**Automatic doner kebab machine: product brief**

**Who and why**
- For kebab shops where one person grills, slices and serves. Slicing by hand is hot, tiring and uneven.
- The product is an upright gas grill with a turning spit and a powered round knife that slices the loaf by itself.

**Loaf and slices**
- Loaf: up to 150 kg, 620 mm across and 760 mm high, tapering up to 6° per side.
- Slices: 1.5 to 5 mm thick, in strips up to 100 mm wide.
- One pass down the loaf takes 4 s at most.
- At least 550 mm of a full loaf's height is sliced automatically.
- Knife speed: 2,000 rpm.
- Cut meat is kept at 63 °C or more.

**Heat and supply**
- Five gas burners, 12 kW or more together, 30 mbar, G1/2 connection.
- The heat follows the loaf as it shrinks, without staff.
- Each burner's gas shuts off if its flame fails, even without mains.
- 230 V single phase, 400 W.

**Space and mass**
- Within 1,350 mm wide and 1,700 mm deep, screen included.
- Fits under a hood 1,700 mm above the surface that it stands on.
- 230 kg at most, empty.

**Use and safety**
- Radiant heat, running fat, washing every night. Surfaces that touch food must suit it.
- One button stops all powered motion.
- After a power cut the knife stays where it is, and staff can back the heat off and turn the loaf by hand.

**Business**
- 300 machines a year.
- Works cost under €5,500, with little money tied up in tooling.
- Processes and suppliers are open.

The designer's answer:

**What the loaf asks for**

A full loaf weighs 1,500 N and has a radius of 310 mm. Its inertia is ½ × 150 × 0.31² = 7.2 kg m². Bringing it to 3 rpm (0.314 rad/s) in 0.2 s takes 11 N m, and 10 N of cutting force at the rim adds 3 N m. Turning is easy; carrying the weight and following the shrinking surface are the real work.

I could hang the spit from above, clear of the fat. But the support must stand behind the burners, 620 mm from the spit, and 1,500 N × 0.62 m = 930 N m would bend a 60 x 60 x 2 tube to 107 MPa, with sideways bending on top. A standing spit puts none of that into the top support. So the loaf stands on a tapered roller bearing in a housing 200 mm tall, which lifts the bearing well above the fat on the deck. A self-locking 50:1 worm reducer below gives 40 N m. The bridge under the housing is folded from 6 mm plate over a 182 mm span. As a simple beam with 1.6 kN in its middle, it sees about 130 MPa through its holes, below the 205 MPa or so at which 304 yields.

The spit must lift off for washing. It sits on one centre ball and is driven by two side balls in V-grooves, 16 mm from the axis. Under a full loaf the 45° flanks start to climb at 1,500 N × 0.016 m = 24 N m, above the 14 N m needed. Under a light loaf they climb much sooner, so the locked top socket limits lift to 0.46 mm. With two set screws loosened, a quarter turn of the release shaft drops the side balls and the spit turns by hand.

**Following the surface with the knife**

The knife needs a vertical stroke and an approach toward the spit. A fixed column with a sliding arm would put the approach rails, blocks, screw and motor on the lift, about 5.7 kg. The lifted mass is estimated at 18 kg: 177 N of weight, 45 N to reach 250 mm/s in 0.1 s and 30 N of friction make 252 N. The extra slide would raise that to 322 N, past the lift's 300 N rating. So the whole column moves instead, and its rails lie under the deck, out of heat and fat.

The column hangs beside the base on a 28 mm shoe with four size 20 blocks. The column's own 412 N act 238 mm from the middle of two rails 130 mm apart, a couple of 754 N per rail. A 300 N push at the knife, up to 1,230 mm above the screw, adds 300 × 1,230 / 115 / 2 = 1.6 kN per block, still far below the 17 kN or more that makers rate this size for. A 16 x 5 ball screw turns at 960 rpm for 80 mm/s. The 300 N to which its driver is limited needs 0.27 N m from a 2 N m stepper. The 350 mm stroke brings the knife's edge to 32 mm from the spit's axis.

For the lift, the same ball screw would need 3,000 rpm, and at 1.1 m long it whirls near 2,000. A 25 mm toothed belt is also cheaper. On a 19.1 mm pitch radius, 300 N is 5.7 N m, against 8 N m from the 5:1 gearmotor. A belt doesn't hold a load, so the motor has a 2 N m brake: 2 × 5 / 0.0191 = 524 N against 177 N.

Two 6 mm fins carry the arm through slots in the column's skin, between lips 8 mm apart. If the approach drive pushes the blade with 300 N, the 80 x 40 x 2 arm sees about 22 MPa.

**The cut**

A slice 5 mm deep from a 620 mm loaf is 2√(310² − 305²) = 111 mm wide, so the blade is 140 mm across. It is 420 stainless, hardened, then ground to 2 mm. Its face leans back 9°. The flat guard uses 2° of that and leaves 7° for the loaf's taper. A sprung feeler below the edge reads the surface through a Hall sensor and steers the approach. A hand screw moves the knife unit through 5 mm to set the slice.

**Heat that moves**

Fixed burners would end up some 250 mm further from a shrunken loaf. The bank therefore slides 270 mm on two 20 mm rods, driven by a worm gearmotor and a 3 mm lead screw at 10 mm/s. Bank and carriage weigh about 40 kg. The left rod takes some 223 N, and at mid-span 223 × 753 / 4 / 785 = 53 MPa. With a hand screw the bank leans about 10° toward the spit, for a loaf that has been cut smaller at its top than at its foot. Its burners span 868 mm. Two knurled screws free the lead nut for pushing the bank back by hand.

**Making 300 a year**

The cost aim rules out mould and press tools, so skins, trays, brackets and reflectors are laser-cut and folded 304, mostly 1 to 1.5 mm, with seams welded where fat runs. The frame's rail seats are milled after welding, when it has finished moving. Shafts and the coupling are turned. The column's spine is a 6063 extrusion, and its shoe is 6061 bar: in steel these two would add about 31 kg and take the machine to 232 kg. Motors, rails, burners, taps and most electronics are bought.

**Cables, assembly, service**

Behind the burners, the electrical cabinet would make the machine about 1,730 mm deep. It hangs behind the column instead. An arm needs 120 mm there if it isn't to be crushed, and near the post's front cabinet and chain shelf would leave it 95 mm or less. So both start at the post's rear edge, with 123 mm clear at the end of travel; only loose cables lie nearer. A tongue ties the shelf to the post. One energy chain feeds the column and another the lift. The head's three cables pass the slot in a conduit as thin as a fin, then run inside brace and arm. Copper pipes join the five taps to their burners.

Assembly starts with the welded frame, then spit drive, approach, deck, column, arm and head. Cabinet and screen follow, then burner slide and bank, and last the front housing, trays and spit. A hatch opens the approach drive with the deck in place. The belt is tensioned with two spanners once the column's left shell is off.

**Check against the brief**

- Loaf: met. Withdrawn, the feeler stands 385 mm from the axis and the knife's edge at least 379 mm, 69 mm outside the largest loaf. The bar rises 853 mm above the plates, for 760 mm of meat. Taper is met at 7°.
- Slices: the 5 mm adjustment covers the range asked, but true thickness is to be tested. Strip width is met at 111 mm.
- Pass time: met by calculation, 750 mm at 250 mm/s = 3.0 s plus ramps.
- Sliced height: met at 613 mm. The cheeks hang 132 mm below the edge, so over the plate the lowest 147 mm is left for the hand knife.
- Knife speed: the motor is rated for 2,400 rpm, but 2,000 rpm in the cut is to be tested. If all 10 N act at the rim they take 0.7 N m, above the motor's 0.6 N m rating but within its 1.2 N m peak. With a return as long as the cut, the effective load is 0.7 × √½ = 0.5 N m, within the rating.
- Warm meat: to be tested, long slicing included. The 300 W mat faces an estimated loss of 210 W at 70 °C, so it can be off for 1 − 210 / 300 = 30% of the time. One of 250 W could be off for only 16%. Slicing for more than 30% of the time cools the meat, so how long the pan's water keeps it warm must be worked out, and the controller made to pause in time.
- Heat: met, 5 × 2.66 = 13.3 kW, with a G1/2 inlet. Combustion at 30 mbar is to be tested. Under power the bank slides after the loaf; leaning it takes a hand, so following without staff is met for distance only. Whether the tilt screw needs a motor is a question for the buyer, still open. The bank can't lean back, though: upright, it stands 760 × tan 6° = 80 mm further from the foot of a fresh 6° cone than from its top, so the lower burners have to be set higher.
- Flame failure: each tap is held open by its own thermocouple, without mains. To be tested.
- 400 W: to be measured. At 0.7 N m the blade takes 147 W, the lift 252 N × 0.25 m/s = 63 W, the approach 300 N × 0.08 m/s = 24 W, the burner slide 15 W, the spit 4 W, screen and fan 7 W, the gas valve 8 W. These 268 W leave 132 W for electronics and losses, but nothing for the mat. So the main board closes the mat's relay only while blade, lift, approach and burner slide stand still. The mat's 300 W, the spit, screen, fan and valve then make 319 W, which leaves 81 W.
- Size: met, about 1,190 wide, 1,550 deep and 1,530 high, or 1,660 with the top socket drawn out.
- Mass: to be weighed. The budget is 201 kg.
- Stop button: it cuts all five drives and closes the lift's brake. The blade has no brake, so a relay takes its motor off the driver and shorts the windings when the drives are cut; how long it still turns is to be tested. A loaf standing still before 13.3 kW can catch fire, so the button also shuts a valve ahead of the gas inlet. This comes in the box, for the gas fitter to put into the supply pipe at the wall, and a lead from the cabinet plugs onto its coil; the model shows only lead and plug. The valve also shuts in a power cut, and is reopened by hand with all taps off.
- Power cut: met. The brake holds nearly three times the weight of arm and head, and bank and spit can be moved by hand. The approach has no brake, but it runs level.
- Food contact and washing: blade, guard, feeler, spit, plates and tray are stainless; sealing is to be tested, and so is how hot the plastic, rubber and cables near the burners get.
- Cost: not costed. Parts and assembly have to be priced against €5,500, and the extrusion dies as tooling. Folded sheet, the belt lift and stock drives serve it.

Three weak spots remain. The spit cup's unhardened centre seat and V-grooves are a wearing part; their life must be worked out, or hardened seats let in, before release. The burners' hinged side wings, if folded inward with the bank fully forward, reach to 218 mm from the axis at the plate's height and touch the 450 mm meat plate, so they must stay open there. They need a stop against folding that far, which isn't in the model yet. And at its full 2 N m the approach motor could push with 300 × 2 / 0.27 = 2,200 N, which at mid-height would put 2,200 × 943 / 4 / 398 = 1,300 MPa into the 15 mm square spit bar, across its corners, and bend it. Even 400 N would give 237 MPa, so the driver's current limit is set for 300 N, which gives 178 MPa, below the yield of 205 MPa. A driver fitted later needs the same setting.

design.py (build123d, millimetres) builds the pieces and their assembly, and ends with product, the parts list, where each made piece names the folder of its shop programs. Its other words: bodies: what moves as one, the first standing still; joins: how the copies of a body hold; joints: a tree, each at 0 in the pose drawn; stops: copies that meet at the end of a range; couples: gears, screws, belts and cables; followers: pushed along until they touch; springs: their two ends; cables: drawn only; order: each copy with the way it comes from, and how far; show: about six seconds of the product at work; pushed: stays until it is moved on; carries: the load of its use; yearly: how many are made in a year; spec: the ratings, loads, sizes and flows of such a product; drives: what moves each axis; tools: tool points with their payload. Part 1 of 6:

FILE: design.py
"""Doner slicing robot: five gas burners, wide-cut head."""

from functools import cache
from math import cos, hypot, radians, sin, sqrt, tan

from build123d import *


# ---------------------------------------------------------------- sizes
THIN, SKIN = 1.0, 1.5  # sheet gauges
PITCH = {3: 0.5, 4: 0.7, 5: 0.8, 6: 1.0, 8: 1.25, 10: 1.5, 12: 1.75}
CLEAR = {3: 3.4, 4: 4.5, 5: 5.5, 6: 6.6, 8: 9, 12: 13}
CLINCH = {5: (6.4, 8.7, 2), 6: (8.7, 11, 4)}  # hole, body and height of a self-clinching nut
STUD_L, STUD_FLANGE_D, STUD_FLANGE_T = 12, 6.5, 0.8  # ISO 13918 PT M5 weld studs, which leave the sheet unpierced
PILOT = 3.3  # core hole of a 4.2 tapping screw
DRIVER_SLOT, DRIVER_DEPTH = 2, 1.5
SEAT_GRIP, BUSH_GRIP = 0.02, 0.06  # N7 seats of the bearings; oversize of the wrapped bushes
GROMMET, LARGE_GROMMET = 16, 20
ENTRY_W, ENTRY_L, ENTRY_WAYS = 20, 84, range(-30, 31, 12)  # cut-out and holes of a cable entry strip
NEMA23, NEMA23_PILOT = 47.14, 38.1
X, Y, Z = Vector(1, 0, 0), Vector(0, 1, 0), Vector(0, 0, 1)


def at(point, up=Z, across=None):
    """A place whose z axis points along up."""
    return Plane(origin=point, x_dir=across, z_dir=up).location


def moved(points, way):
    return [Vector(p) + Vector(way) for p in points]


def grid(xs, ys, zs):
    return [Vector(x, y, z) for x in xs for y in ys for z in zs]


def both(v, middle=0):
    return (middle - v, middle + v)


# Base: origin on the floor under the spit
BASE_HALF, BASE_FRONT, BASE_REAR, BASE_Z = 360, -100, 590, 65
TUBE, TUBE_WALL, TUBE_R = 40, 2, 3  # welded frame
FRAME_HALF, FRAME_TOP = BASE_HALF - SKIN, BASE_Z + TUBE
CROSS_Y = (BASE_FRONT + SKIN + TUBE / 2, BASE_REAR - SKIN - TUBE / 2)
LONG_X = (TUBE / 2 - FRAME_HALF, -110, FRAME_HALF - TUBE / 2)
FRAME_Y0, FRAME_Y1, MID_Y = CROSS_Y[0] + TUBE / 2, CROSS_Y[1] - TUBE / 2, 102
MID_X0, MID_X1 = LONG_X[1] + TUBE / 2, LONG_X[2] - TUBE / 2
FOOT_X, FOOT_D, FOOT_NUT = 315, 52, 10.8
FEET = grid(both(FOOT_X), CROSS_Y, [0])
FLOOR_X = (-125, 280)
FLOOR_SCREWS = grid((-60, 240), CROSS_Y, [BASE_Z - THIN])
DECK_Z, DECK_FALL, DECK_NOSE, DECK_FLOOR, DECK_RIM = 238, 3, 14, 318, 14
SPLASH_X, SPLASH_Y, SPLASH_Z, SKIRT_HALF, SKIRT_Z = (-208, 330), BASE_REAR - SKIN, 345, 330, 250
DECK_LENGTH = (SPLASH_Y - SKIN - BASE_FRONT) / cos(radians(DECK_FALL))
DECK = Pos(0, BASE_FRONT, DECK_Z) * Rot(DECK_FALL, 0, 0)
COLLAR_D, COLLAR_WALL, COLLAR_H, COLLAR_Y = 80, 7, 9, 100.2  # a V-ring on 62 runs on a face of 77 or more
COLLAR_Z = (DECK * Pos(0, COLLAR_Y, SKIN)).position.Z
REAR_DECK_SCREWS, FRONT_DECK_SCREWS = grid((-250, 0, 250), [BASE_REAR], [260]), grid(both(250), [BASE_FRONT - SKIN], [222])
HATCH_Y, HATCH_Z, HATCH_LAP = (0, 520), (120, 215), 8  # the way to the drives
HATCH_SCREWS = grid([-BASE_HALF - SKIN], range(HATCH_Y[0] + 20, HATCH_Y[1], 160), (HATCH_Z[0] - HATCH_LAP, HATCH_Z[1] + HATCH_LAP))
RIB_X, RIB_LENGTH, RIB_HALF, RIB_H = 155, 572, 11, 10
REAR_ENTRY, REAR_GLANDS = Vector(-160, BASE_REAR, 134), grid((-80, -45), [BASE_REAR], [134])  # signals and drives; heater, earth
BOX_PORTS, BOX_HOLES, BOX_T = range(-36, 37, 18), both(56), 24  # a sensor distributor's sockets and screws
BASE_BOX = Vector(-130, BASE_REAR - SKIN, 205)
BASE_BOX_SCREWS = [BASE_BOX + Vector(x, -3, 0) for x in BOX_HOLES]
HOUSING_Y, HOUSING_LIP, HOUSING_TOP, NOTCH_Y = -383, 141, 196, -164
HOUSING_SCREW_Z, BASE_BAR_T, HOUSING_BAR_T, TRAY_RAIL_T = 176, 8, 5, 5
HOUSING_SCREWS = grid((-340, 0, 340), [BASE_FRONT - SKIN], [HOUSING_SCREW_Z])
HEATER_HALF, HEATER_Z, HEATER_REAR, HEATER_WIRE = 158, 35, -110, Vector(100, -40, BASE_Z - THIN)
MAT_HALF, MAT_Y, MAT_LEAD_Z = 140, (-340, -170), BASE_Z - 7
GASKET_W, HEATER_GASKET_T, HEATER_GAP = 10, 3, 2  # spacers leave the foam two thirds of its thickness
HEATER_RIM_Z = BASE_Z - HEATER_GAP - SKIN
HEATER_GLANDS = grid((75, HEATER_WIRE.X + 3), [HEATER_REAR], [49])  # earth; heater
HEATER_STUDS = grid(both(HEATER_HALF + 14), (-340, -140), [BASE_Z])
SLIDE_WIRE, COVER_WIRE = Vector(250, BASE_REAR, 135), Vector(364, BASE_REAR + 56, 120)
TRAY_Z, TRAY_HALF, TRAY_Y, TRAY_WALL, TRAY_RIM = 198, 325, (-420, -106), 222, 235
TRAY_OUT, TRAY_TIP, TRAY_NOSE, RAIL_NOSE = 375, 358, -493, -412
TRAY_BACK, TRAY_LUG, TRAY_PLAY, LEDGE = 229, 5, 0.5, 30  # the tray's lugs straddle the ledge and hook over the rails' noses
PAN_X, PAN_Y, PAN_RIM, OVERFLOW_Y = (-340, 250), (-345, -147), 10, -166  # on the left the pan reaches under the tray's overflow
PAN_Z, PAN_TOP = BASE_Z + SKIN, TRAY_Z - 1.5  # the tray's floor is its lid

# Spit drive
BRIDGE_T, BRIDGE_Z, BRIDGE_HALF, BRIDGE_Y = 6, 185, 70, (-78, 104)
REDUCER_H, REDUCER_BORE, WORM_Y = 78, 18, 40
REDUCER_Z = BRIDGE_Z - BRIDGE_T - REDUCER_H
REDUCER_SCREWS = grid(both(26.5), both(26.5), [BRIDGE_Z])
HUB_D, HUB_BORE, HUB_H = 62, 38, 200
HUB_SCREWS = [Vector(26, 0, BRIDGE_Z - BRIDGE_T).rotate(Axis.Z, a) for a in range(0, 360, 90)]
TAPER_Z, SHAFT_Z = 360, 103
KEY, KEY_SEAT, KEY_Z, KEY_LENGTH = 6, 5.5, 140, 40  # DIN 6885
HEAD_Z, HEAD_D, HEAD_H, CAP_SEAT = 388, 50, 32, 46
HEAD_PIN_Z, RELEASE_Z, BALL_X, LOCK_X = 7, 21.8, 16, 7
RELEASE_FLAT, FLAT_W, LOCK_R, LOCK_W = 1, 10, 3.2, 5.4
CROWN_D, CROWN_H = 12, 4  # lifts the centre ball's seat clear of the release shaft
SIDE_BALL_Z, CENTRE_BALL_Z = RELEASE_Z + 4 + 5, HEAD_H + CROWN_H - 1
CUP_Z, CUP_H, CUP_DEPTH, CUP_WELL, GROOVE = 414.5, 47.5, 7, 6, (12.5, 19.5)  # the release shaft and its set screws lie free under the cup
GROOVE_DEPTH = HEAD_Z + SIDE_BALL_Z + 5 * sqrt(2) - CUP_Z - CUP_DEPTH
SEAT_DEPTH = HEAD_Z + CENTRE_BALL_Z + 4 * sqrt(2) - CUP_Z - CUP_DEPTH - CROWN_H
# Spit, plates and top support
SPIT = Rot(0, 0, -25)
PLATE_Z, PLATE_D, PLATE_T, UPPER_D, UPPER_T = CUP_Z + CUP_H, 450, 3, 340, 2
SPIT_FLANGE_D, SPIT_FLANGE_T = 220, 5  # bears the plates, and sheds fat clear of the deck's collar
SPIT_BAR, SPIT_TOP, TIP_D, TIP_H = 15, 1320, 10, 68
BAR_PILOT, BAR_PILOT_DEPTH, SPIGOT_D, SPIGOT_L = 21.3, 10, 8, 12  # centre the bar in its cup and the tip on the bar
SPIT_LENGTH = SPIT_TOP - PLATE_Z + CUP_WELL + BAR_PILOT_DEPTH
POST, POST_X, POST_Y, RIGHT_POST_X, POST_WIRE_Y = 60, -315, BASE_REAR + 30, 318, 612
SUPPORT_Z, CRANK_Y, CRANK_ANGLE, NOSE_Y, NOSE_ANGLE = 1428, 216, 45, 14, 22.5
KNEE_Z = SUPPORT_Z - (POST_Y - CRANK_Y) * tan(radians(CRANK_ANGLE))
CRANK_LENGTH = hypot(POST_Y - CRANK_Y, SUPPORT_Z - KNEE_Z)
STAY_T, STAY_REACH, STAY_TOP = 6, 160, 255
STAY_X = (POST_X - POST / 2 + TUBE_R, RIGHT_POST_X + POST / 2 - TUBE_R - STAY_T)
BAR_Z, BAR_T = SUPPORT_Z + POST / 2, 10
BAR_STUDS = grid([POST_X], (25, 70, 115), [BAR_Z])
SLEEVE_D, SLEEVE_Z, SLEEVE_H, CLAMP_Z = 30, 1433, 62, 1443
SOCKET_D, SOCKET_Z, BUSH_H, HEIGHT = 20, 1366, 15, 1530

# Profile rails, size 20, and the approach axis under the deck
RAIL_W, RAIL_H, RAIL_PITCH, RAIL_SEAT = 20, 17.5, 60, 9
BLOCK_W, BLOCK_L, BLOCK_H, BLOCK_HOLES = 44, 78, 30, (16, 18)
BLOCK_STEEL, BLOCK_SKIRT, BLOCK_THREAD = 50.5, 4.6, 6  # HGH20CA: the steel body between its plastic end caps, its height over the seat, and the depth of its M5 threads
BUFFER_D, BUFFER_H, BUFFER_OFF = 30, 25, 13  # set off the rail's middle, so that it meets a leg of the block
SWITCH_PITCH, SWITCH_GAP, SWITCH_LEAD = 1, 0.7, 10  # M8 x 1; a block's steel body trips its switch so far before the buffer
SWITCH_NOSE, SWITCH_OFF = BLOCK_SKIRT - SWITCH_GAP, BLOCK_STEEL / 2 - SWITCH_LEAD
APPROACH, LIFT_DOWN, LIFT_UP, PLATE_LIFT = 350, 790, 80, 670  # over the meat plate the lift ends at its third switch
BED_Z, BED_T, BED_X = 90, 8, (LONG_X[0] + TUBE / 2, LONG_X[1] - TUBE / 2)
BED_TOP, SHOULDER_H, FACING = BED_Z + BED_T, 2, 1  # seats are milled after welding
WAY_X, WAY_BLOCK_Y = (-290, -160), (12, 127)
WAY_Y = (WAY_BLOCK_Y[0] - BLOCK_L / 2, WAY_BLOCK_Y[1] + BLOCK_L / 2 + APPROACH)
BED_SEAT_W = RAIL_W + 2
BED_SEATS = [[(x, y) for y in WAY_Y] for x in (WAY_X[0] + 1, WAY_X[1])]  # the left rail lies against its seat's shoulder, and the right one is set to it


def rail_holes(start, end):
    count = int((end - start - 30) // RAIL_PITCH) + 1
    return [(start + end) / 2 + (k - (count - 1) / 2) * RAIL_PITCH for k in range(count)]


WAY_SCREWS = grid(WAY_X, rail_holes(*WAY_Y), [BED_Z - RAIL_SEAT])
WAY_BUFFERS = grid((WAY_X[0] + BUFFER_OFF, WAY_X[1] - BUFFER_OFF), (WAY_Y[0] - BUFFER_D / 2, WAY_Y[1] + BUFFER_D / 2), [BED_Z - SHOULDER_H])
WAY_SENSORS = grid([WAY_X[0] + 17], (WAY_BLOCK_Y[0] - SWITCH_OFF, WAY_BLOCK_Y[1] + APPROACH + SWITCH_OFF), [BED_Z])
SCREW_X, RISER_T, SUPPORT_H = -225, 11, 25
SCREW_Z = BED_TOP + RISER_T + SUPPORT_H
FLOAT_Y, FIXED_Y, NUT_Y, NUT_BLOCK, NUT_SEAT, APPROACH_MOTOR_Y = -45, 393, -14, 40, 29, 462  # the nut finds its own place before its screws are tightened
FLOAT_FEET, FIXED_FEET = grid(both(23), [0], [0]), grid(both(23), (0, 44), [0])
SUPPORT_SCREWS = [*moved(FLOAT_FEET, (SCREW_X, FLOAT_Y, SCREW_Z + 5)), *moved(FIXED_FEET, (SCREW_X, FIXED_Y, SCREW_Z + 5))]
NUT_SCREWS = grid(both(13.4, SCREW_X), [NUT_Y - 10], both(13.4, SCREW_Z))
APPROACH_MOTOR_SCREWS = grid(both(NEMA23 / 2, SCREW_X), [APPROACH_MOTOR_Y + 5], both(NEMA23 / 2, SCREW_Z))

# Column: origin on the floor, in its middle plane
COLUMN_X, COLUMN_HALF, COLUMN_Y, COLUMN_TOP = -463, 77, (-75, 165), 1377
COLUMN = Pos(COLUMN_X, 0, 0)
SHOE_T, SHOE_W, COLUMN_Z, END_T = 28, 200, BED_Z - BLOCK_H, 10
SHOE_Z, SHOE_SINK = COLUMN_Z - SHOE_T, 8  # from their counterbores the screws enter the blocks by 5
SHOE_BLOCK_SCREWS = [Vector(x + dx - COLUMN_X, y + dy, SHOE_Z + SHOE_SINK) for x in WAY_X for y in WAY_BLOCK_Y for dx in both(BLOCK_HOLES[0]) for dy in both(BLOCK_HOLES[1])]
SHOE_NUT_SCREWS = grid(both(11, SCREW_X - COLUMN_X), [NUT_Y + NUT_BLOCK / 2], [SHOE_Z])
SLOT_X, SLOT_W, FIN_T, LIP_GAP, LIP_DEPTH = (-37, 19), 16, 6, 8, 9  # no finger passes between the lips
SPINE_HALF, SPINE_Y, SPINE_Z = 60, (-20, 50), (COLUMN_Z + END_T, COLUMN_TOP - END_T)
PAD_FACE, SPINE_PADS = SPINE_Y[0] - SHOULDER_H, (-37, 40)  # two pads are milled down to the rails' seats; the left one keeps a shoulder
SPINE_SECTION = [(-SPINE_HALF, PAD_FACE), (SPINE_PADS[0], PAD_FACE), (SPINE_PADS[0], SPINE_Y[0]), (SPINE_PADS[1], SPINE_Y[0]), (SPINE_PADS[1], PAD_FACE), (SPINE_HALF, PAD_FACE), (SPINE_HALF, SPINE_Y[1]), (-SPINE_HALF, SPINE_Y[1])]
SPINE_HOLLOW = [(-42, -10), (42, -10), (42, 0), (56, 0), (56, 34), (42, 34), (42, 46), (-42, 46), (-42, 34), (-56, 34), (-56, 0), (-42, 0)]
SPINE_BOLTS = grid(both(51), (-10, 42), [0])
END_LEVELS = (COLUMN_Z + END_T / 2, COLUMN_TOP - END_T / 2)
SHELL_Y, SHELL_REAR_X, SHELL_FRONT_X, STRIP_X = (-40, 130), 40, 52, sum(SLOT_X) / 2
SHELL_SCREWS = [  # the base hides the right shell's foot, so that is screwed from the front
    *((p, -X) for p in grid([-COLUMN_HALF], SHELL_Y, END_LEVELS)), *((p, X) for p in grid([COLUMN_HALF], SHELL_Y, END_LEVELS[1:])), *((p, Y) for p in grid(both(SHELL_REAR_X), COLUMN_Y[1:], END_LEVELS)),
    *((p, -Y) for p in (*grid([STRIP_X], COLUMN_Y[:1], END_LEVELS), Vector(SHELL_FRONT_X, COLUMN_Y[0], END_LEVELS[0]))),
]
EYE_SCREW = Vector(-45, 145, COLUMN_TOP)  # closes the thread for a lifting eye
LIFT_X, LIFT_BLOCK_Z = both(50), (970, 1170)
LIFT_Z = (LIFT_BLOCK_Z[0] - BLOCK_L / 2 - LIFT_DOWN, LIFT_BLOCK_Z[1] + BLOCK_L / 2 + LIFT_UP)
LIFT_RAIL_SCREWS = grid(LIFT_X, [SPINE_Y[0] - RAIL_SEAT], rail_holes(*LIFT_Z))
LIFT_BUFFERS = grid(both(LIFT_X[1] - BUFFER_OFF), [SPINE_Y[0]], (LIFT_Z[0] - BUFFER_D / 2, LIFT_Z[1] + BUFFER_D / 2))
LIFT_SENSORS = grid([LIFT_X[1] - 17], [SPINE_Y[0]], (LIFT_BLOCK_Z[0] - LIFT_DOWN - SWITCH_OFF, LIFT_BLOCK_Z[0] - PLATE_LIFT - BLOCK_STEEL / 2, LIFT_BLOCK_Z[1] + LIFT_UP + SWITCH_OFF))
LIFT_SEATS = [[(x, z) for z in SPINE_Z] for x in (LIFT_X[0] - 1, LIFT_X[1])]  # the left rail lies against the shoulder, and the right one is set to it
BUFFER_SEATS, BUFFER_SEAT_D = moved(LIFT_BUFFERS[:2], -Y * SHOULDER_H), BUFFER_D + 2
PULLEY_Z, IDLER_Z, PULLEY_TEETH, PULLEY_R, BELT_T, BELT_W, BELT_Y = 1325, 105, 24, 18.5, 2, 25, -35
IDLER_SLACK, IDLER_SLOT, AXLE_FLATS, AXLE_HEAD = 5, 8.4, 17, (30, 36)  # with the left shell off, a spanner reaches the axle's head from the side
GEARBOX, GEARBOX_L = 60, 62  # a planetary stage, then a bevel stage, from which the motor hangs behind the spine
LIFT_MOTOR_ENDS = (80, 168, 210, 232)  # below the pulley's axis: the motor's flange, its body of 88, the brake, the encoder
LIFT_MOTOR_FOOT = Vector(0, SPINE_Y[0] + 10 + GEARBOX_L + GEARBOX / 2, PULLEY_Z - LIFT_MOTOR_ENDS[-1])
LIFT_MOTOR_SCREWS = grid(both(18.4), [SPINE_Y[0] + 5], both(18.4, PULLEY_Z))
COLUMN_BOX, SPINE_PORT_Z = Vector(-10, SPINE_Y[1], 850), 750
COLUMN_BOX_SCREWS = [COLUMN_BOX + Vector(0, 3, z) for z in BOX_HOLES]
JACK_Y, JACK_Z, JACK_THREAD, JACK_L = 3, 77, 17, 55  # the jack screw draws the idler to its slot's end without bottoming
CARRIAGE_Y, CARRIAGE_T, CARRIAGE_HALF = SPINE_Y[0] - BLOCK_H, 11, 72  # thick at its seats, which are milled after welding
CARRIAGE_FACE = CARRIAGE_Y - CARRIAGE_T
CARRIAGE_SCREWS = [Vector(x + dx, CARRIAGE_FACE, z + dz) for x in LIFT_X for z in LIFT_BLOCK_Z for dx in both(BLOCK_HOLES[0]) for dz in both(BLOCK_HOLES[1])]
GRIP_Z, GRIP_X, GRIP_T, GRIP_SINK, FIN_TOP = 1050, (-27, -2), 25, 7, 1092
BLOCK_SEAT_W, GRIP_SEAT_W = 80, 28
GRIP_SEAT = [(sum(GRIP_X) / 2, z) for z in LIFT_BLOCK_Z]
GRIP_SCREWS = grid([-9], [CARRIAGE_Y + GRIP_T - GRIP_SINK], both(14, GRIP_Z))  # from behind, clear of the fins and the brace
# Energy chains
CONDUIT_H, CONDUIT_Y, CONDUIT_BORE, CONDUIT_PITCH = 20, (-79, -64), 4.3, 6.5  # as thin as a fin, it carries the head's three cables between the slot's lips
CONDUIT_Z = [FIN_TOP + CONDUIT_H / 2 + k * CONDUIT_PITCH for k in (-1, 0, 1)]
CHAIN_ARM_T, CHAIN_END_H, CHAIN_END_L, CHAIN_END_FEET = 3, 16, 30, grid(both(22), [0], [4])
LIFT_CHAIN_D, LIFT_CHAIN_Y, LOOP_Z = 16, SPINE_Y[1] + CHAIN_END_H, 575
CHAIN_ENDS = [at((48, SPINE_Y[1], 715), Y, Z), at((CHAIN_ARM_T - CARRIAGE_HALF, LIFT_CHAIN_Y, 1045), X, Z)]  # on the spine, on the carriage
WAY_CHAIN_D, WAY_CHAIN_X, WAY_CHAIN_Z, LOOP_Y, FITTING_D, FITTING_L = 22, -410, (88, 224), 760, 25, 28
SHELF_X, SHELF_Y, SHELF_T = (-435, POST_X - POST / 2), (646, 940), SKIN  # shelf and cabinet leave room for an arm behind the column
FITTINGS = [Vector(WAY_CHAIN_X, y, z) for y, z in zip((SHELF_Y[0] + SHELF_T, COLUMN_Y[1]), WAY_CHAIN_Z)]  # on the shelf, on the column
# Brace and arm
BRACE, BRACE_ANGLE, BRACE_Y, BRACE_Z = 50, 30, -115, 1094
ARM_W, ARM_H, ARM_Y, ARM_Z, ARM_X, FLANGE_T = 40, 80, -470, 1278, (-497, -186), 8
ARM_BEVEL = 30
BRACE_LENGTH = (BRACE_Y - ARM_Y - ARM_W / 2) / cos(radians(BRACE_ANGLE))
BRACE_TOP = BRACE_Z + BRACE_LENGTH * sin(radians(BRACE_ANGLE))
WEB_FOOT, WEB_HEAD = (-92, 998), (-184, 1103)

# Cradle: origin on the feeler's pivot, in the spit's plane
PIVOT = Vector(0, -405, 1272)
CRADLE = Pos(PIVOT)
LEFT_X, LEFT_T, RIGHT_X, RIGHT_T, SHIELD_Y = ARM_X[1] + FLANGE_T, 6, 126, 4, -90
LEFT_FACE = LEFT_X + LEFT_T
CHEEK_SCREWS = grid([LEFT_FACE], both(9, ARM_Y - PIVOT.Y), both(28, ARM_Z - PIVOT.Z))
FEELER_SWING, FEELER_REST, FEELER_T, FEELER_X, FEELER_FACE = 40, 20, 2, (-165, 118), 10.5
FEELER = CRADLE * Rot(FEELER_REST, 0, 0)
DOG_R, SPRING_POST, SENSOR_X = 14, Vector(LEFT_X, -13, -52), -200
SENSOR_SCREWS = grid([LEFT_X - SKIN], [-3], (-72, 32))
SENSOR_WIRE = Vector(-260, ARM_Y + ARM_W / 2, PIVOT.Z)
FEELER_LEAN, HEEL_Z = 20, -30  # the top leg leans back to the pivot, so the meat bears on the heel below it and turns the feeler through its whole swing
SKI = ((FEELER_LEAN, 20), (40, 26), (70, 10))  # angle and length of the sole and of the two legs that ride over lumps
PIN_PULL, BARREL_D, BARREL_L, PIN_COLLAR_D, PIN_COLLAR_Z = 12, 22, 43, 12.5, 8
# Knife unit: origin in the middle of the blade's face, y along the spindle
KNIFE = Pos(0, -393, 1353.5) * Rot(9, 0, 0)
BLADE_D, BLADE_T, BLADE_BORE, BLADE_BEVEL, BLADE_PIN = 140, 2, 17, 9, 13
BLADE_STOCK = 0.25  # ground off each face after hardening, so that the blade runs true
BLADE_HEAD, BLADE_PILOT, FLANGE_D, FLANGE_FLATS, FLANGE_Y = 20, 8, 34, 27, -8  # the blade spanner holds the spindle by the flats
SPANNER_T, SPANNER_L, SPANNER_EYE = 4, 200, 190  # passes between the blade and the back plate's screws
SLICE_LESS, SLICE_MORE = 2, 3
BACK_Y, BACK_T, BACK_HALF, GUARD_TOP, GUARD_SCREW = -13, 3, 104, 96, (-24, 64)
GUARD_T, GUARD_GAP, GUARD_FOOT, GUARD_EAR = 1.2, 1, -6, (-4, 6)  # it stands within 2 degrees of the edge, which clears a loaf of 7 degrees' taper, and hooks over the back plate's ears
GUARD_RIM, GUARD_LUG = 19, 35
GUARD_RESTS, REST_L = grid(both(76), [GUARD_GAP - 0.1], [2]), 14
HOUSING, HOUSING_L = 60, 79
MOTOR_Y = BACK_Y - HOUSING_L
BEARING_Y, BEARING_W, BORE_GROOVE, SHAFT_GROOVE, COUPLING_Y = (-31, -55), 8, (29.4, 1.3), (11.5, 1.1), -57  # DIN 472 and DIN 471
SOCKET_X, SOCKET_BACK = 35, 33  # a motor's plug
BACK_SCREWS = grid(both(22), [BACK_Y + BACK_T], both(22))
KNIFE_MOTOR_SCREWS = grid(both(NEMA23 / 2), [MOTOR_Y - 5], both(NEMA23 / 2))
SLIDE_HALF, SLIDE_Y, SLIDE_Z, SLIDE_T = 53.5, (-178, -20), -44, 12
HOUSING_BOLTS = grid(both(22), (-42, -66), [SLIDE_Z])
CARRIER_HALF, CARRIER_Y, CARRIER_T, CARRIER_Z, WALL_T = 58, (-186, -22), 3, -87, 4
THICKNESS_GRIP = WALL_T + 0.7  # the wall and a wave washer, between collar and clip
GUIDES, GUIDE_PLAY = grid([0], (-34, -135), [SLIDE_Z - CARRIER_T]), 0.2
THICKNESS_Z, FLOOR_SCREW_Z, BEAM_Y, BEAM_W, BEAM_H = SLIDE_Z + SLIDE_T / 2, -66, -80, 40, 30
BEAM_Z = SLIDE_Z - CARRIER_T - BEAM_H / 2
BEAM_END = (KNIFE * Pos(LEFT_FACE, BEAM_Y, BEAM_Z)).position
COVER_HALF, COVER_TOP, COVER_SCREW_Y, COVER_SCREW_Z, COVER_REAR, COVER_SEAM = SLIDE_HALF + SKIN, 56, (-42, -145), -16, -188, -3
KNIFE_WIRE, GRIP_PIN, GRIP_D, GRIP_L = Vector(SOCKET_X, MOTOR_Y - SOCKET_BACK, SLIDE_Z), Vector(CARRIER_HALF, -150, -72), 8, 62

# Burner slide
SLIDE = 270
ROD_D, ROD_HOLE, ROD_X, ROD_Z, ROD_Y, BRACKET_T = 20, 20.25, (-235, 358), 312, (150, 927), 12
SIDE_BEAM_W, SIDE_BEAM_H, SIDE_BEAM_X, SIDE_BEAM_Z = 12, 40, (-267, 366), (312, 245)
SIDE_BEAM_LENGTH = ROD_Y[1] - ROD_Y[0] - 2 * BRACKET_T
PAD_Y, PAD_T, PAD_L = BASE_REAR + 55, 12, 110
PAD_BOLT_Y = both(40, PAD_Y)
RUNNER, RUNNER_H, RUNNER_Y, SLED_T = 40, 64, (617, 880), 4
SLED_Z = ROD_Z - RUNNER / 2 + RUNNER_H
SLED_TOP, SLED_X, SLED_Y = SLED_Z + SLED_T, (-257, 388), (595, 655, 912)
RUNNER_SCREWS = [Vector(x, y + dy, SLED_TOP) for x in ROD_X for y in RUNNER_Y for dy in both(11)]
LEAD_X, LEAD_Z, LEAD_Y, TIE_Z, LEAD_NUT_Y = 378, 200, (400, 866), 172, 796
LEAD_NUT_SCREWS, NUT_PLATE_T = grid([LEAD_X], [LEAD_NUT_Y - 5], both(12.5, LEAD_Z)), 8  # undone by hand, they free the burners to be pushed back
SLIDE_SWITCH_OUT = 2  # the switches stand so much further out, and the nut's plate passes the heads of the beam's screws
SLIDE_SENSORS = grid([SIDE_BEAM_X[1] + SIDE_BEAM_W / 2 + SLIDE_SWITCH_OUT], (LEAD_NUT_Y - SLIDE + 3, LEAD_NUT_Y + NUT_PLATE_T - 3), [SIDE_BEAM_Z[1]])
SLED_RIB_Y, SLED_RIB_HALF, SLED_RIB_H = 686, 250, 20  # stiffens the sled, and the bank's tail lands on it when upright
ROD_GUARD_X, ROD_GUARD_SCREWS = 333, grid([350], (732, 845), [SLED_TOP])
SLIDE_MOTOR_HOLES, SLIDE_MOTOR_L = grid(both(14), [0], (11, -29)), 31

# Burner bank: origin under the middle of its front
BANK_AT = Vector(0, 475, 400)
BANK = Pos(BANK_AT)
BANK_H, BANK_HALF, BANK_D, SOLE_T, LIP_X, THROAT = 930, 228, 206, 3, 205, 90
BANK_Z = (SOLE_T, BANK_H - SKIN)
BURNERS, BURNER_PITCH, BAR_Z0, PLAQUE_Y, LINER_Y = 5, 175, 33, 73, 115
BAR_LEVELS = [BAR_Z0 + k * BURNER_PITCH for k in range(BURNERS + 1)]
BURNER_LEVELS = [z + BURNER_PITCH / 2 for z in BAR_LEVELS[:-1]]
BURNER_SCREWS = grid(both(60), [LINER_Y + SKIN], BURNER_LEVELS)
PROBES = grid([THROAT + THIN], [PLAQUE_Y - 6], BURNER_LEVELS)
LINER_SCREWS = grid(both(103), [LINER_Y + SKIN], (60, 465, 870))
PANEL_ANGLE, PANEL_Y, PANEL_W = 35, 60, 100
PANEL_WAY = Vector(sin(radians(PANEL_ANGLE)), cos(radians(PANEL_ANGLE)), 0)
PANEL_OUT = PANEL_WAY.cross(Z)
PANEL_START = Vector(BANK_HALF + THIN, PANEL_Y, 0)
PANEL_END, PANEL_MID = PANEL_START + PANEL_WAY * PANEL_W, PANEL_START + PANEL_WAY * 48
KNOB_D, KNOB_PITCH, KNOB_Z0, KNOB_GAP = 60, 106, 311, 6  # the gap lets a knob be pushed in to light its burner
KNOB_LEVELS = [KNOB_Z0 + k * KNOB_PITCH for k in range(BURNERS)]
TAPS = [at(PANEL_MID + Z * z, PANEL_OUT, PANEL_WAY) for z in KNOB_LEVELS]
TAP_BACK, TAP_SIDE, TAP_CLAMP = 42, 32, 15.5
TAP_BODY = PANEL_MID - PANEL_OUT * TAP_BACK
MANIFOLD = TAP_BODY - PANEL_WAY * TAP_SIDE
MANIFOLD_D, MANIFOLD_WALL, PLUG_H, INLET_Z, MANIFOLD_FOOT = 21.3, 2.6, 8, 90, 30
TAKE_OFF, SADDLE_SEAL, SEAL_T, SEAL_SQUEEZE = 6, 12, 2, 0.4  # each tap's spigot stands in the manifold, within a seal
INLET_L, INLET_THREAD, INLET_COLLAR, INLET_FLATS, INLET_NECK = 135, (20.96, 1.814, 15), 26, 22, 97  # its flats lie in the bank's back and take a spanner
PIPE_D, PIPE_WALL, PIPE_R, PIPE_Y = 6, 1, 15, (155, 188)
HANDLE_Z, HANDLE_PITCH = 82, 104
HANDLE_SCREWS = [PANEL_MID - PANEL_OUT * THIN + Z * z for z in both(HANDLE_PITCH / 2, HANDLE_Z)]
BANK_BACK_SCREWS = grid((-214, 272), [BANK_D + THIN], (70, 465, 890))
WING_AT, WING_W, WING_OPEN, WING_OFF, WING_NOTCH = Vector(112, 24, 0), 104, 47, 9, 118
WING_Z = (SOLE_T + CLINCH[5][2], BANK_Z[1] - CLINCH[5][2] - 0.6)  # between two clinch nuts, with a wave washer on top
TILT_Y, TILT_Z, TILT, LUG_X, LUG_T, EAR_T = 45, 30, 10.5, 180, 8, 12
TAIL, TAIL_H, TAIL_Y, TILT_SCREW_Y, TILT_SCREW_L = 30, 20, (100, 275), 255, 78
BANK_BEAM, BANK_BEAM_Y, BANK_BEAM_X = 25, 191, (-BANK_HALF, PANEL_END.X - THIN)  # leads the tail's load into both side walls
TILT_THREAD, KNOB_THREAD, TILT_NECK, TILT_FOOT, KEYHOLE = 16, 14, 6, 9.6, (-14, 20)  # the screw's neck runs in a keyhole of the sled, and holds the bank both ways

# Cabinet
CABINET_X, CABINET_Y, CABINET_Z, CABINET_DEPTH, LID_DEPTH = -378, (646, 886), (240, 1155), 195, 33
LID_GASKET_T, LID_GAP = 15, 11  # the cabinet's rim presses into the foam
LID_X, LID_PLAY = CABINET_X - CABINET_DEPTH - LID_GAP - SKIN, SKIN + 0.4
CABINET_MID = sum(CABINET_Y) / 2
HANGER_Z, HANGER_T = (490, 932), 4
CABINET_SCREWS = [Vector(-391, CABINET_Y[0] - HANGER_T, z + dz) for z in HANGER_Z for dz in both(32)]
LID_SCREW_X, LID_SCREW_Y = LID_X + LID_DEPTH - 8, both(80, CABINET_MID)
FLOOR_ENTRY, WALL_ENTRY = Vector(-530, 703, CABINET_Z[0]), Vector(CABINET_X, 733, 275)  # to the column, to the base
CORD, WALL_GLANDS = Vector(-470, 858, CABINET_Z[0]), grid([CABINET_X], (813, 848), [WALL_ENTRY.Z])  # mains lies apart, at the rear
VALVE_CORD = Vector(-470, 780, CABINET_Z[0])  # to the gas valve at the wall
SWITCH_AT, SWITCH_W, SWITCH_H = Vector(CORD.X, CABINET_Y[1], 320), 22, 30
GEAR_X, GEAR_T, GEAR_HALF, GEAR_Z = CABINET_X - 17, 2, 105, (330, 1085)
GEAR = {  # centre y, z; width, height, depth
    "filter": (840, 410, 45, 80, 60), "mains": (783, 410, 45, 100, 50), "contactor": (698, 410, 45, 100, 90),
    "48 V": (840, 630, 30, 215, 115), "24 V": (783, 580, 30, 99, 97), "slide": (698, 580, 34, 70, 50),
    "mat relay": (783, 705, 30, 80, 60), "blade relay": (708, 705, 38, 80, 80),
    "spit": (838, 840, 34, 118, 75), "approach": (790, 840, 34, 118, 75), "lift": (742, 840, 34, 118, 75), "knife": (694, 840, 34, 118, 75),
}
GEAR_SCREWS = [Vector(GEAR_X - 2, y, z + dz) for y, z, w, h, d in GEAR.values() for dz in both(h / 2 + 7)]
BOARD_W, BOARD_H, BOARD_T, BOARD_Z, BOARD_INSET, STANDOFF = 160, 120, 1.6, 1000, 5, 10
BOARD_HOLES = grid((0, *both(BOARD_W / 2 - BOARD_INSET)), both(BOARD_H / 2 - BOARD_INSET), [0])
BOARD_PLUGS = {
    "spit": (-56, -51), "approach": (-20, -51), "lift": (18, -51), "knife": (56, -51), "slide": (71, -32), "encoder": (71, 4),
    "supply": (-60, 51), "contactor": (-38, 51), "fan": (-18, 51), "screen": (18, 51), "base": (54, 51), "mat": (-71, 38), "interlock": (-71, 20), "brake": (-71, 2), "column": (-71, -18), "feeler": (-71, -38),
}
LUG_L, EARTHS = 16, [  # gear plate, lid, base and heated housing: the stud's foot, its way and its lug's way
    (Vector(GEAR_X, 740, 560), -X, -Z), (Vector(LID_X + SKIN, 818, 560), X, -Z), (Vector(40, BASE_REAR - SKIN, 170), -Y, -X), (Vector(20, -146, BASE_Z), -Z, X),
]
BOARD = at((GEAR_X + GEAR_T - STANDOFF, CABINET_MID, BOARD_Z), -X, -Y)
BOARD_POSTS = [Vector(GEAR_X + GEAR_T, CABINET_MID - p.X, BOARD_Z + p.Y) for p in BOARD_HOLES]
FAN_Z, OUTLET_Z, VENT_D = 1080, 320, 86
FAN_SCREWS, OUTLET_SCREWS = (grid([LID_X - 4], both(41.25, CABINET_MID), both(41.25, z)) for z in (FAN_Z, OUTLET_Z))

# Screen: origin on the floor under the middle of the hood's mouth
SCREEN = Pos(500, -40, 0) * Rot(0, 0, 30)
HOOD_HALF, HOOD_BACK, HOOD_DEPTH, HOOD_Z = 106, 84, 110, (58, 393)
BOX_HALF, BOX_Y, BOX_Z = 73, 30, (BASE_Z + 8, 355)
PANEL_Z, STOP_Z, DISPLAY = 246, 115, (122, 160)
CLIP_Z = DISPLAY[1] / 2 - 5.2
BOX_SCREWS = grid(both(BOX_HALF - 12), [HOOD_DEPTH], (110, 320))
SCREEN_ARM_X, SCREEN_ARM_Y, SCREEN_ARM_H, SCREEN_WIRE_Y = -8, (28, 330), 20, 85
SCREEN_POST_Y, SCREEN_POST_H = HOOD_DEPTH + SCREEN_ARM_H / 2, 270  # behind the hood
SPANNER_STUD = Vector(42, HOOD_DEPTH, 360)  # the blade spanner hangs on the hood's back


# ---------------------------------------------------------------- features
def plane_of(axis, start, end):
    """The plane to sketch on for a feature from start to end along an axis: (y, z), (x, z) or (x, y)."""
    return {"x": Plane(X * start, Y, X), "y": Plane(Y * end, X, -Y), "z": Plane(Z * start, X, Z)}[axis]


def outline(points):
    """A closed sketch; a third number rounds that corner."""
    with BuildSketch() as s:
        Polygon(*[tuple(p)[:2] for p in points], align=None)
        for u, v, r in (p for p in points if isinstance(p, tuple) and len(p) == 3):
            fillet(s.vertices().sort_by_distance((u, v, 0))[0], r)
    return s.sketch


def box_corners(u0, u1, v0, v1, r=0):
    return [(u, v, r) if r else (u, v) for u, v in ((u0, v0), (u1, v0), (u1, v1), (u0, v1))]


def prism(axis, start, end, points, mode=Mode.ADD):
    plane = plane_of(axis, start, end)
    extrude(plane * outline(points), end - start, plane.z_dir, mode=mode)


def block(x0, x1, y0, y1, z0, z1, mode=Mode.ADD):
    add(Solid.make_box(x1 - x0, y1 - y0, z1 - z0, Plane((x0, y0, z0))), mode=mode)


def slot(axis, start, end, a, b, width):
    """A round-ended slot from a to b."""
    a, b, plane = Vector(a), Vector(b), plane_of(axis, start, end)
    with BuildSketch() as s:
        SlotCenterPoint((a + b) / 2, b, width)
    extrude(plane * s.sketch, end - start, plane.z_dir, mode=Mode.SUBTRACT)


def boss(d, points, way, length, mode=Mode.ADD):
    add([Solid.make_cylinder(d / 2, length, Plane(p, z_dir=way)) for p in points], mode=mode)


def drill(d, points, way, depth, blind=False):
    boss(d, points, way, depth, Mode.SUBTRACT)
    if blind:
        add([Solid.make_cone(d / 2, 0, 0.3 * d, Plane(Vector(p) + way * depth, z_dir=way)) for p in points], mode=Mode.SUBTRACT)


def tap(m, points, way, depth, blind=False):
    """A metric thread at its major diameter; a blind one has its core hole three pitches deeper."""
    drill(m, points, way, depth)
    if blind:
        drill(round(m - PITCH[m], 1), points, way, depth + 3 * PITCH[m], blind=True)


def countersink(m, points, way, depth):
    """For an ISO 10642 head."""
    drill(CLEAR[m], points, way, depth)
    add([Solid.make_cone(1.12 * m, 0, 1.12 * m, Plane(p, z_dir=way)) for p in points], mode=Mode.SUBTRACT)


def hexagon(flats, z0, z1, mode=Mode.ADD):
    prism("z", z0, z1, [Vector(flats / sqrt(3), 0).rotate(Axis.Z, a) for a in range(0, 360, 60)], mode)


def turned(points, mode=Mode.ADD):
    """Revolves (radius, z) about z."""
    revolve(Plane.XZ * outline(points), Axis.Z, mode=mode)


def bend_radius(t):
    return t if t < 3 else 1.5 * t


def fold(axis, start, end, points, t):
    """Folded sheet from start to end along an axis; its metal lies left of the path through points."""
    r, path = bend_radius(t), [Vector(p) for p in points]
    ways = [(b - a).normalized() for a, b in zip(path, path[1:])]
    near, far = [path[0]], [path[0] + Z.cross(ways[0]) * t]
    for p, u, v in zip(path[1:], ways, ways[1:]):
        q, inside = p + Z.cross(u + v) * t / (1 + u.dot(v)), u.cross(v).Z > 0
        near.append((p.X, p.Y, r + t if inside else r))
        far.append((q.X, q.Y, r if inside else r + t))
    prism(axis, start, end, [*near, path[-1], path[-1] + Z.cross(ways[-1]) * t, *far[::-1]])


def pan(plane, u, v, walls, t):
    """A floor u by v with walls folded up at u[0], u[1], v[0] and v[1]; outside sizes, 0 for no wall. Corners close to a weld gap."""
    bend, gap = bend_radius(t) + t, t + 0.2
    inset = lambda span, heights, by: (span[0] + by * bool(heights[0]), span[1] - by * bool(heights[1]))
    with BuildPart() as p:
        for axis, span, heights, other, others in (("y", u, walls[:2], v, walls[2:]), ("x", v, walls[2:], u, walls[:2])):
            if any(heights):
                path = [(span[0], heights[0])] * bool(heights[0]) + [(span[0], 0), (span[1], 0)] + [(span[1], heights[1])] * bool(heights[1])
                fold(axis, *inset(other, others, bend), path, t)
            for edge, height in zip((span[0], span[1] - t), heights):
                if height:
                    prism(axis, *inset(other, others, gap), box_corners(edge, edge + t, bend, height))
    add(plane * p.part)


def tube(w, h, length, start=0, end=0):
    """Rectangular tube along z, w along x; start and end are mitres that rise toward +x."""
    prism("z", -w, length + w, box_corners(*both(w / 2), *both(h / 2), TUBE_R))
    prism("z", -w, length + w, box_corners(*both(w / 2 - TUBE_WALL), *both(h / 2 - TUBE_WALL), TUBE_R - TUBE_WALL), Mode.SUBTRACT)
    split(bisect_by=Plane((0, 0, 0), z_dir=Z.rotate(Axis.Y, -start)), keep=Keep.TOP)
    split(bisect_by=Plane((0, 0, length), z_dir=Z.rotate(Axis.Y, -end)), keep=Keep.BOTTOM)


def mirrored(part):
    with BuildPart() as p:
        add(part.mirror(Plane.YZ))
    return p.part


def driver_slot(top):
    block(-20, 20, *both(DRIVER_SLOT / 2), top - DRIVER_DEPTH, top, Mode.SUBTRACT)


O = [Vector()]


# ---------------------------------------------------------------- base
@cache
def make_cross_tube():
    with BuildPart() as p:
        tube(TUBE, TUBE, 2 * FRAME_HALF)
        drill(CLEAR[12], grid([-TUBE / 2], [0], both(FOOT_X, FRAME_HALF)), X, TUBE_WALL)
        drill(PILOT, grid([-TUBE / 2], [0], {FRAME_HALF + s.X for s in FLOOR_SCREWS}), X, TUBE_WALL)
    return p.part


@cache
def make_long_tube():
    with BuildPart() as p:
        tube(TUBE, TUBE, FRAME_Y1 - FRAME_Y0)
    return p.part


def make_middle_tube():
    with BuildPart() as p:
        tube(TUBE, TUBE, MID_X1 - MID_X0)
    return p.part


def bed_blank():
    with BuildPart() as p:
        prism("z", BED_Z - SHOULDER_H, BED_TOP, box_corners(*BED_X, FRAME_Y0, FRAME_Y1))
        prism("z", BED_Z - SHOULDER_H, BED_TOP, box_corners(*both(25, SCREW_X), NUT_Y - 4, NUT_Y + NUT_BLOCK + APPROACH + 3, 4), Mode.SUBTRACT)
    return p.part


def make_bed_plate():
    with BuildPart() as p:
        add(bed_blank())
        for ends in BED_SEATS:
            slot("z", BED_Z - SHOULDER_H, BED_Z, *ends, BED_SEAT_W)
        tap(5, moved(WAY_SCREWS, Z * RAIL_SEAT), Z, BED_T)
        tap(8, [*WAY_BUFFERS, *moved(WAY_SENSORS, -Z * SHOULDER_H)], Z, BED_T + SHOULDER_H)
    return p.part


def riser(feet, t=RISER_T, tapped=True):
    with BuildPart() as p:
        prism("z", 0, t, box_corners(-40, 40, -12.5, feet[-1].Y + 12.5, 3))
        if tapped:
            tap(6, feet, Z, t)
    return p.part


def make_riser():
    return riser(FLOAT_FEET)


def make_motor_riser():
    return riser(FIXED_FEET)


def make_spit_bridge():
    with BuildPart() as p:
        fold("x", *both(BRIDGE_HALF), [(BRIDGE_Y[1], FRAME_TOP), (BRIDGE_Y[1], BRIDGE_Z), (BRIDGE_Y[0], BRIDGE_Z), (BRIDGE_Y[0], FRAME_TOP)], BRIDGE_T)
        drill(32, [Z * BRIDGE_Z], -Z, BRIDGE_T)
        drill(CLEAR[6], REDUCER_SCREWS, -Z, BRIDGE_T)
        countersink(5, HUB_SCREWS, Z, BRIDGE_T)
    return p.part


def rim_height(y):
    """Height of the base's sloping top edge."""
    return DECK_Z + DECK_RIM / cos(radians(DECK_FALL)) + (y - BASE_FRONT) * tan(radians(DECK_FALL))


@cache
def base_side():
    with BuildPart() as lip:
        fold("y", 3, DECK_LENGTH, [(BASE_HALF, 0), (BASE_HALF, DECK_RIM), (BASE_HALF - 20, DECK_RIM)], SKIN)
    with BuildPart() as p:
        drop = 2 * SKIN / cos(radians(DECK_FALL))
        prism("x", FRAME_HALF, BASE_HALF, [(BASE_FRONT, BASE_Z), (BASE_REAR, BASE_Z), (BASE_REAR, rim_height(BASE_REAR) - drop), (BASE_FRONT, rim_height(BASE_FRONT) - drop)])
        add(DECK * lip.part)
    return p.part


def make_right_side():
    with BuildPart() as p:
        add(base_side())
        drill(10, SLIDE_SENSORS[:1], -X, SLIDE_SWITCH_OUT + SIDE_BEAM_W + SKIN)
    return p.part


def make_left_side():
    with BuildPart() as p:
        add(mirrored(base_side()))
        prism("x", -BASE_HALF, -FRAME_HALF, box_corners(*HATCH_Y, *HATCH_Z, 10), Mode.SUBTRACT)
        drill(PILOT, moved(HATCH_SCREWS, X * SKIN), X, SKIN)
    return p.part


def make_hatch():
    with BuildPart() as p:
        (front, rear), (low, high), lap = HATCH_Y, HATCH_Z, 2 * HATCH_LAP
        prism("x", -BASE_HALF - SKIN, -BASE_HALF, box_corners(front - lap, rear + lap, low - lap, high + lap, 8))
        drill(4.6, HATCH_SCREWS, X, SKIN)
    return p.part


def make_base_front():
    with BuildPart() as p:
        fold("x", *both(FRAME_HALF), [(BASE_FRONT + 20, DECK_Z - 2), (BASE_FRONT, DECK_Z - 2), (BASE_FRONT, BASE_Z)], SKIN)
        drill(CLEAR[6] + 1, moved(HOUSING_SCREWS, Y * SKIN), Y, SKIN)
        drill(PILOT, moved(FRONT_DECK_SCREWS, Y * SKIN), Y, SKIN)
    return p.part


def make_base_bar():
    """Takes the pull of the front housing's screws into the base's sides."""
    with BuildPart() as p:
        prism("x", *both(FRAME_HALF), box_corners(BASE_FRONT + SKIN, BASE_FRONT + SKIN + BASE_BAR_T, *both(12.5, HOUSING_SCREW_Z)))
        tap(6, moved(HOUSING_SCREWS, Y * 2 * SKIN), Y, BASE_BAR_T)
    return p.part


def make_base_rear():
    with BuildPart() as p:
        prism("y", BASE_REAR - SKIN, BASE_REAR, box_corners(*both(FRAME_HALF), BASE_Z, 285))
        for x in STAY_X:
            prism("y", BASE_REAR - SKIN, BASE_REAR, box_corners(x - 0.3, x + STAY_T + 0.3, FRAME_TOP - 0.3, STAY_TOP + 0.3), Mode.SUBTRACT)
        drill(16.2, REAR_GLANDS, -Y, SKIN)
        prism("y", BASE_REAR - SKIN, BASE_REAR, box_corners(*both(ENTRY_L / 2, REAR_ENTRY.X), *both(ENTRY_W / 2, REAR_ENTRY.Z)), Mode.SUBTRACT)
        drill(PILOT, moved(BASE_BOX_SCREWS, Y * 3), Y, SKIN)
        drill(4.6, REAR_DECK_SCREWS, -Y, SKIN)
        drill(GROMMET, [SLIDE_WIRE], -Y, SKIN)
        drill(12, [Vector(s.X, BASE_REAR, s.Z) for s in APPROACH_MOTOR_SCREWS], -Y, SKIN)  # key holes, which also vent the base
    return p.part


@cache
def make_post_stay():
    """Stands on a long tube and reaches through the rear skin to its post."""
    with BuildPart() as p:
        prism("x", 0, STAY_T, [(BASE_REAR - STAY_REACH, FRAME_TOP), (BASE_REAR, FRAME_TOP), (BASE_REAR, STAY_TOP), (BASE_REAR - 15, STAY_TOP), (BASE_REAR - STAY_REACH, FRAME_TOP + 15)])
    return p.part

def make_base_floor():
    with BuildPart() as p:
        prism("z", BASE_Z - THIN, BASE_Z, box_corners(*FLOOR_X, CROSS_Y[0] - 14, CROSS_Y[1] + 14, 5))
        drill(4.6, FLOOR_SCREWS, Z, THIN)
        drill(30, [(250, 300, BASE_Z)], -Z, THIN)
        drill(LARGE_GROMMET, [HEATER_WIRE], Z, THIN)
        for y in range(160, 260, 16):
            slot("z", BASE_Z - THIN, BASE_Z, (0, y), (180, y), 6)
    return p.part


def make_deck():
    with BuildPart() as p:
        half = [(DECK_FLOOR, 0), (DECK_FLOOR + 20, DECK_RIM), (BASE_HALF, DECK_RIM)]
        fold("y", -DECK_NOSE, DECK_LENGTH, [*((-x, z) for x, z in half[::-1]), *half], SKIN)
        drill(COLLAR_D - 2 * COLLAR_WALL, [Y * COLLAR_Y], Z, SKIN)
    return p.part


def make_splash_wall():
    """Seal-welded across the deck's whole rear edge, so that what it catches runs forward to the tray."""
    with BuildPart() as p:
        rim = rim_height(SPLASH_Y) + SKIN
        half = [(SKIRT_HALF, SKIRT_Z, 4), (SKIRT_HALF, STAY_TOP + 8), (FRAME_HALF - 0.2, STAY_TOP + 8), (FRAME_HALF - 0.2, rim)]
        prism("y", SPLASH_Y - SKIN, SPLASH_Y, [*half, *((-x, *more) for x, *more in half[::-1])])
        fold("x", *SPLASH_X, [(SPLASH_Y, rim), (SPLASH_Y, SPLASH_Z - SKIN), (BASE_REAR + 16, SPLASH_Z - SKIN)], SKIN)
        drill(PILOT, moved(REAR_DECK_SCREWS, -Y * SKIN), -Y, SKIN)
    return p.part


def make_deck_apron():  # closes the gap under the drip edge and takes the deck's front screws
    with BuildPart() as p:
        prism("y", BASE_FRONT - SKIN, BASE_FRONT, box_corners(*both(DECK_FLOOR - 4), FRONT_DECK_SCREWS[0].Z - 10, DECK_Z - SKIN * tan(radians(DECK_FALL))))
        drill(4.6, FRONT_DECK_SCREWS, Y, SKIN)
    return p.part


def rib(length):
    """An angle that lies on both edges."""
    with BuildPart() as p:
        lift = SKIN * RIB_HALF / hypot(RIB_HALF, RIB_H - SKIN)
        fold("y", 0, length, [(RIB_HALF, lift), (0, RIB_H - SKIN + lift), (-RIB_HALF, lift)], SKIN)
    return p.part


@cache
def make_deck_rib():
    return rib(RIB_LENGTH)


def make_cross_rib():
    return rib(2 * DECK_FLOOR - 30)


def make_deck_collar():
    """Stands upright on the sloping deck, and the V-ring's lip runs on its faced top."""
    with BuildPart() as p:
        turned(box_corners(COLLAR_D / 2 - COLLAR_WALL, COLLAR_D / 2, -COLLAR_H, COLLAR_H))
        split(bisect_by=Plane((0, 0, 0), z_dir=Z.rotate(Axis.Y, -DECK_FALL)), keep=Keep.TOP)
    return p.part


def make_front_housing():
    with BuildPart() as p:
        fold("x", *both(FRAME_HALF), [(HOUSING_Y, HOUSING_LIP), (HOUSING_Y, BASE_Z), (BASE_FRONT, BASE_Z), (BASE_FRONT, HOUSING_TOP - 4)], SKIN)
        fold("x", *both(TRAY_HALF - THIN - TRAY_PLAY), [(BASE_FRONT, HOUSING_LIP), (BASE_FRONT, TRAY_Z), (BASE_FRONT - LEDGE, TRAY_Z)], SKIN)
        drill(CLEAR[6] + 1, HOUSING_SCREWS, Y, SKIN)
    return p.part


@cache
def make_housing_side():
    """Seal-welded to the housing's lip, floor and rear wall, so that nothing spilt reaches the heater."""
    with BuildPart() as p:
        prism("x", 0, SKIN, [(HOUSING_Y, BASE_Z, 2 * SKIN), (BASE_FRONT, BASE_Z, 2 * SKIN), (BASE_FRONT, HOUSING_TOP), (NOTCH_Y, HOUSING_TOP), (HOUSING_Y, HOUSING_LIP)])
    return p.part


def make_housing_bar():
    """Lies under the screws' heads and ties the tray rails."""
    with BuildPart() as p:
        half = [(FRAME_HALF, HOUSING_SCREW_Z - 14), (FRAME_HALF, HOUSING_TOP), (FRAME_HALF - 6.5, HOUSING_TOP), (FRAME_HALF - 6.5, HOUSING_TOP - 4)]
        prism("y", BASE_FRONT - SKIN - HOUSING_BAR_T, BASE_FRONT - SKIN, [*half, *((-x, z) for x, z in half[::-1])])
        drill(CLEAR[6] + 0.4, HOUSING_SCREWS, -Y, HOUSING_BAR_T)
    return p.part


def make_heater_box():
    """Seal-welded to its two ends and its rim."""
    with BuildPart() as p:
        fold("x", *both(HEATER_HALF - SKIN), [(HOUSING_Y, BASE_Z), (HOUSING_Y, HEATER_Z), (HEATER_REAR, HEATER_Z), (HEATER_REAR, HEATER_RIM_Z)], SKIN)
        drill(12.2, HEATER_GLANDS, -Y, SKIN)
    return p.part


@cache
def make_heater_box_end():
    with BuildPart() as p:
        prism("x", 0, SKIN, [(HOUSING_Y, HEATER_Z, 2 * SKIN), (HEATER_REAR, HEATER_Z, 2 * SKIN), (HEATER_REAR, HEATER_RIM_Z), (HOUSING_Y, HEATER_RIM_Z)])
    return p.part
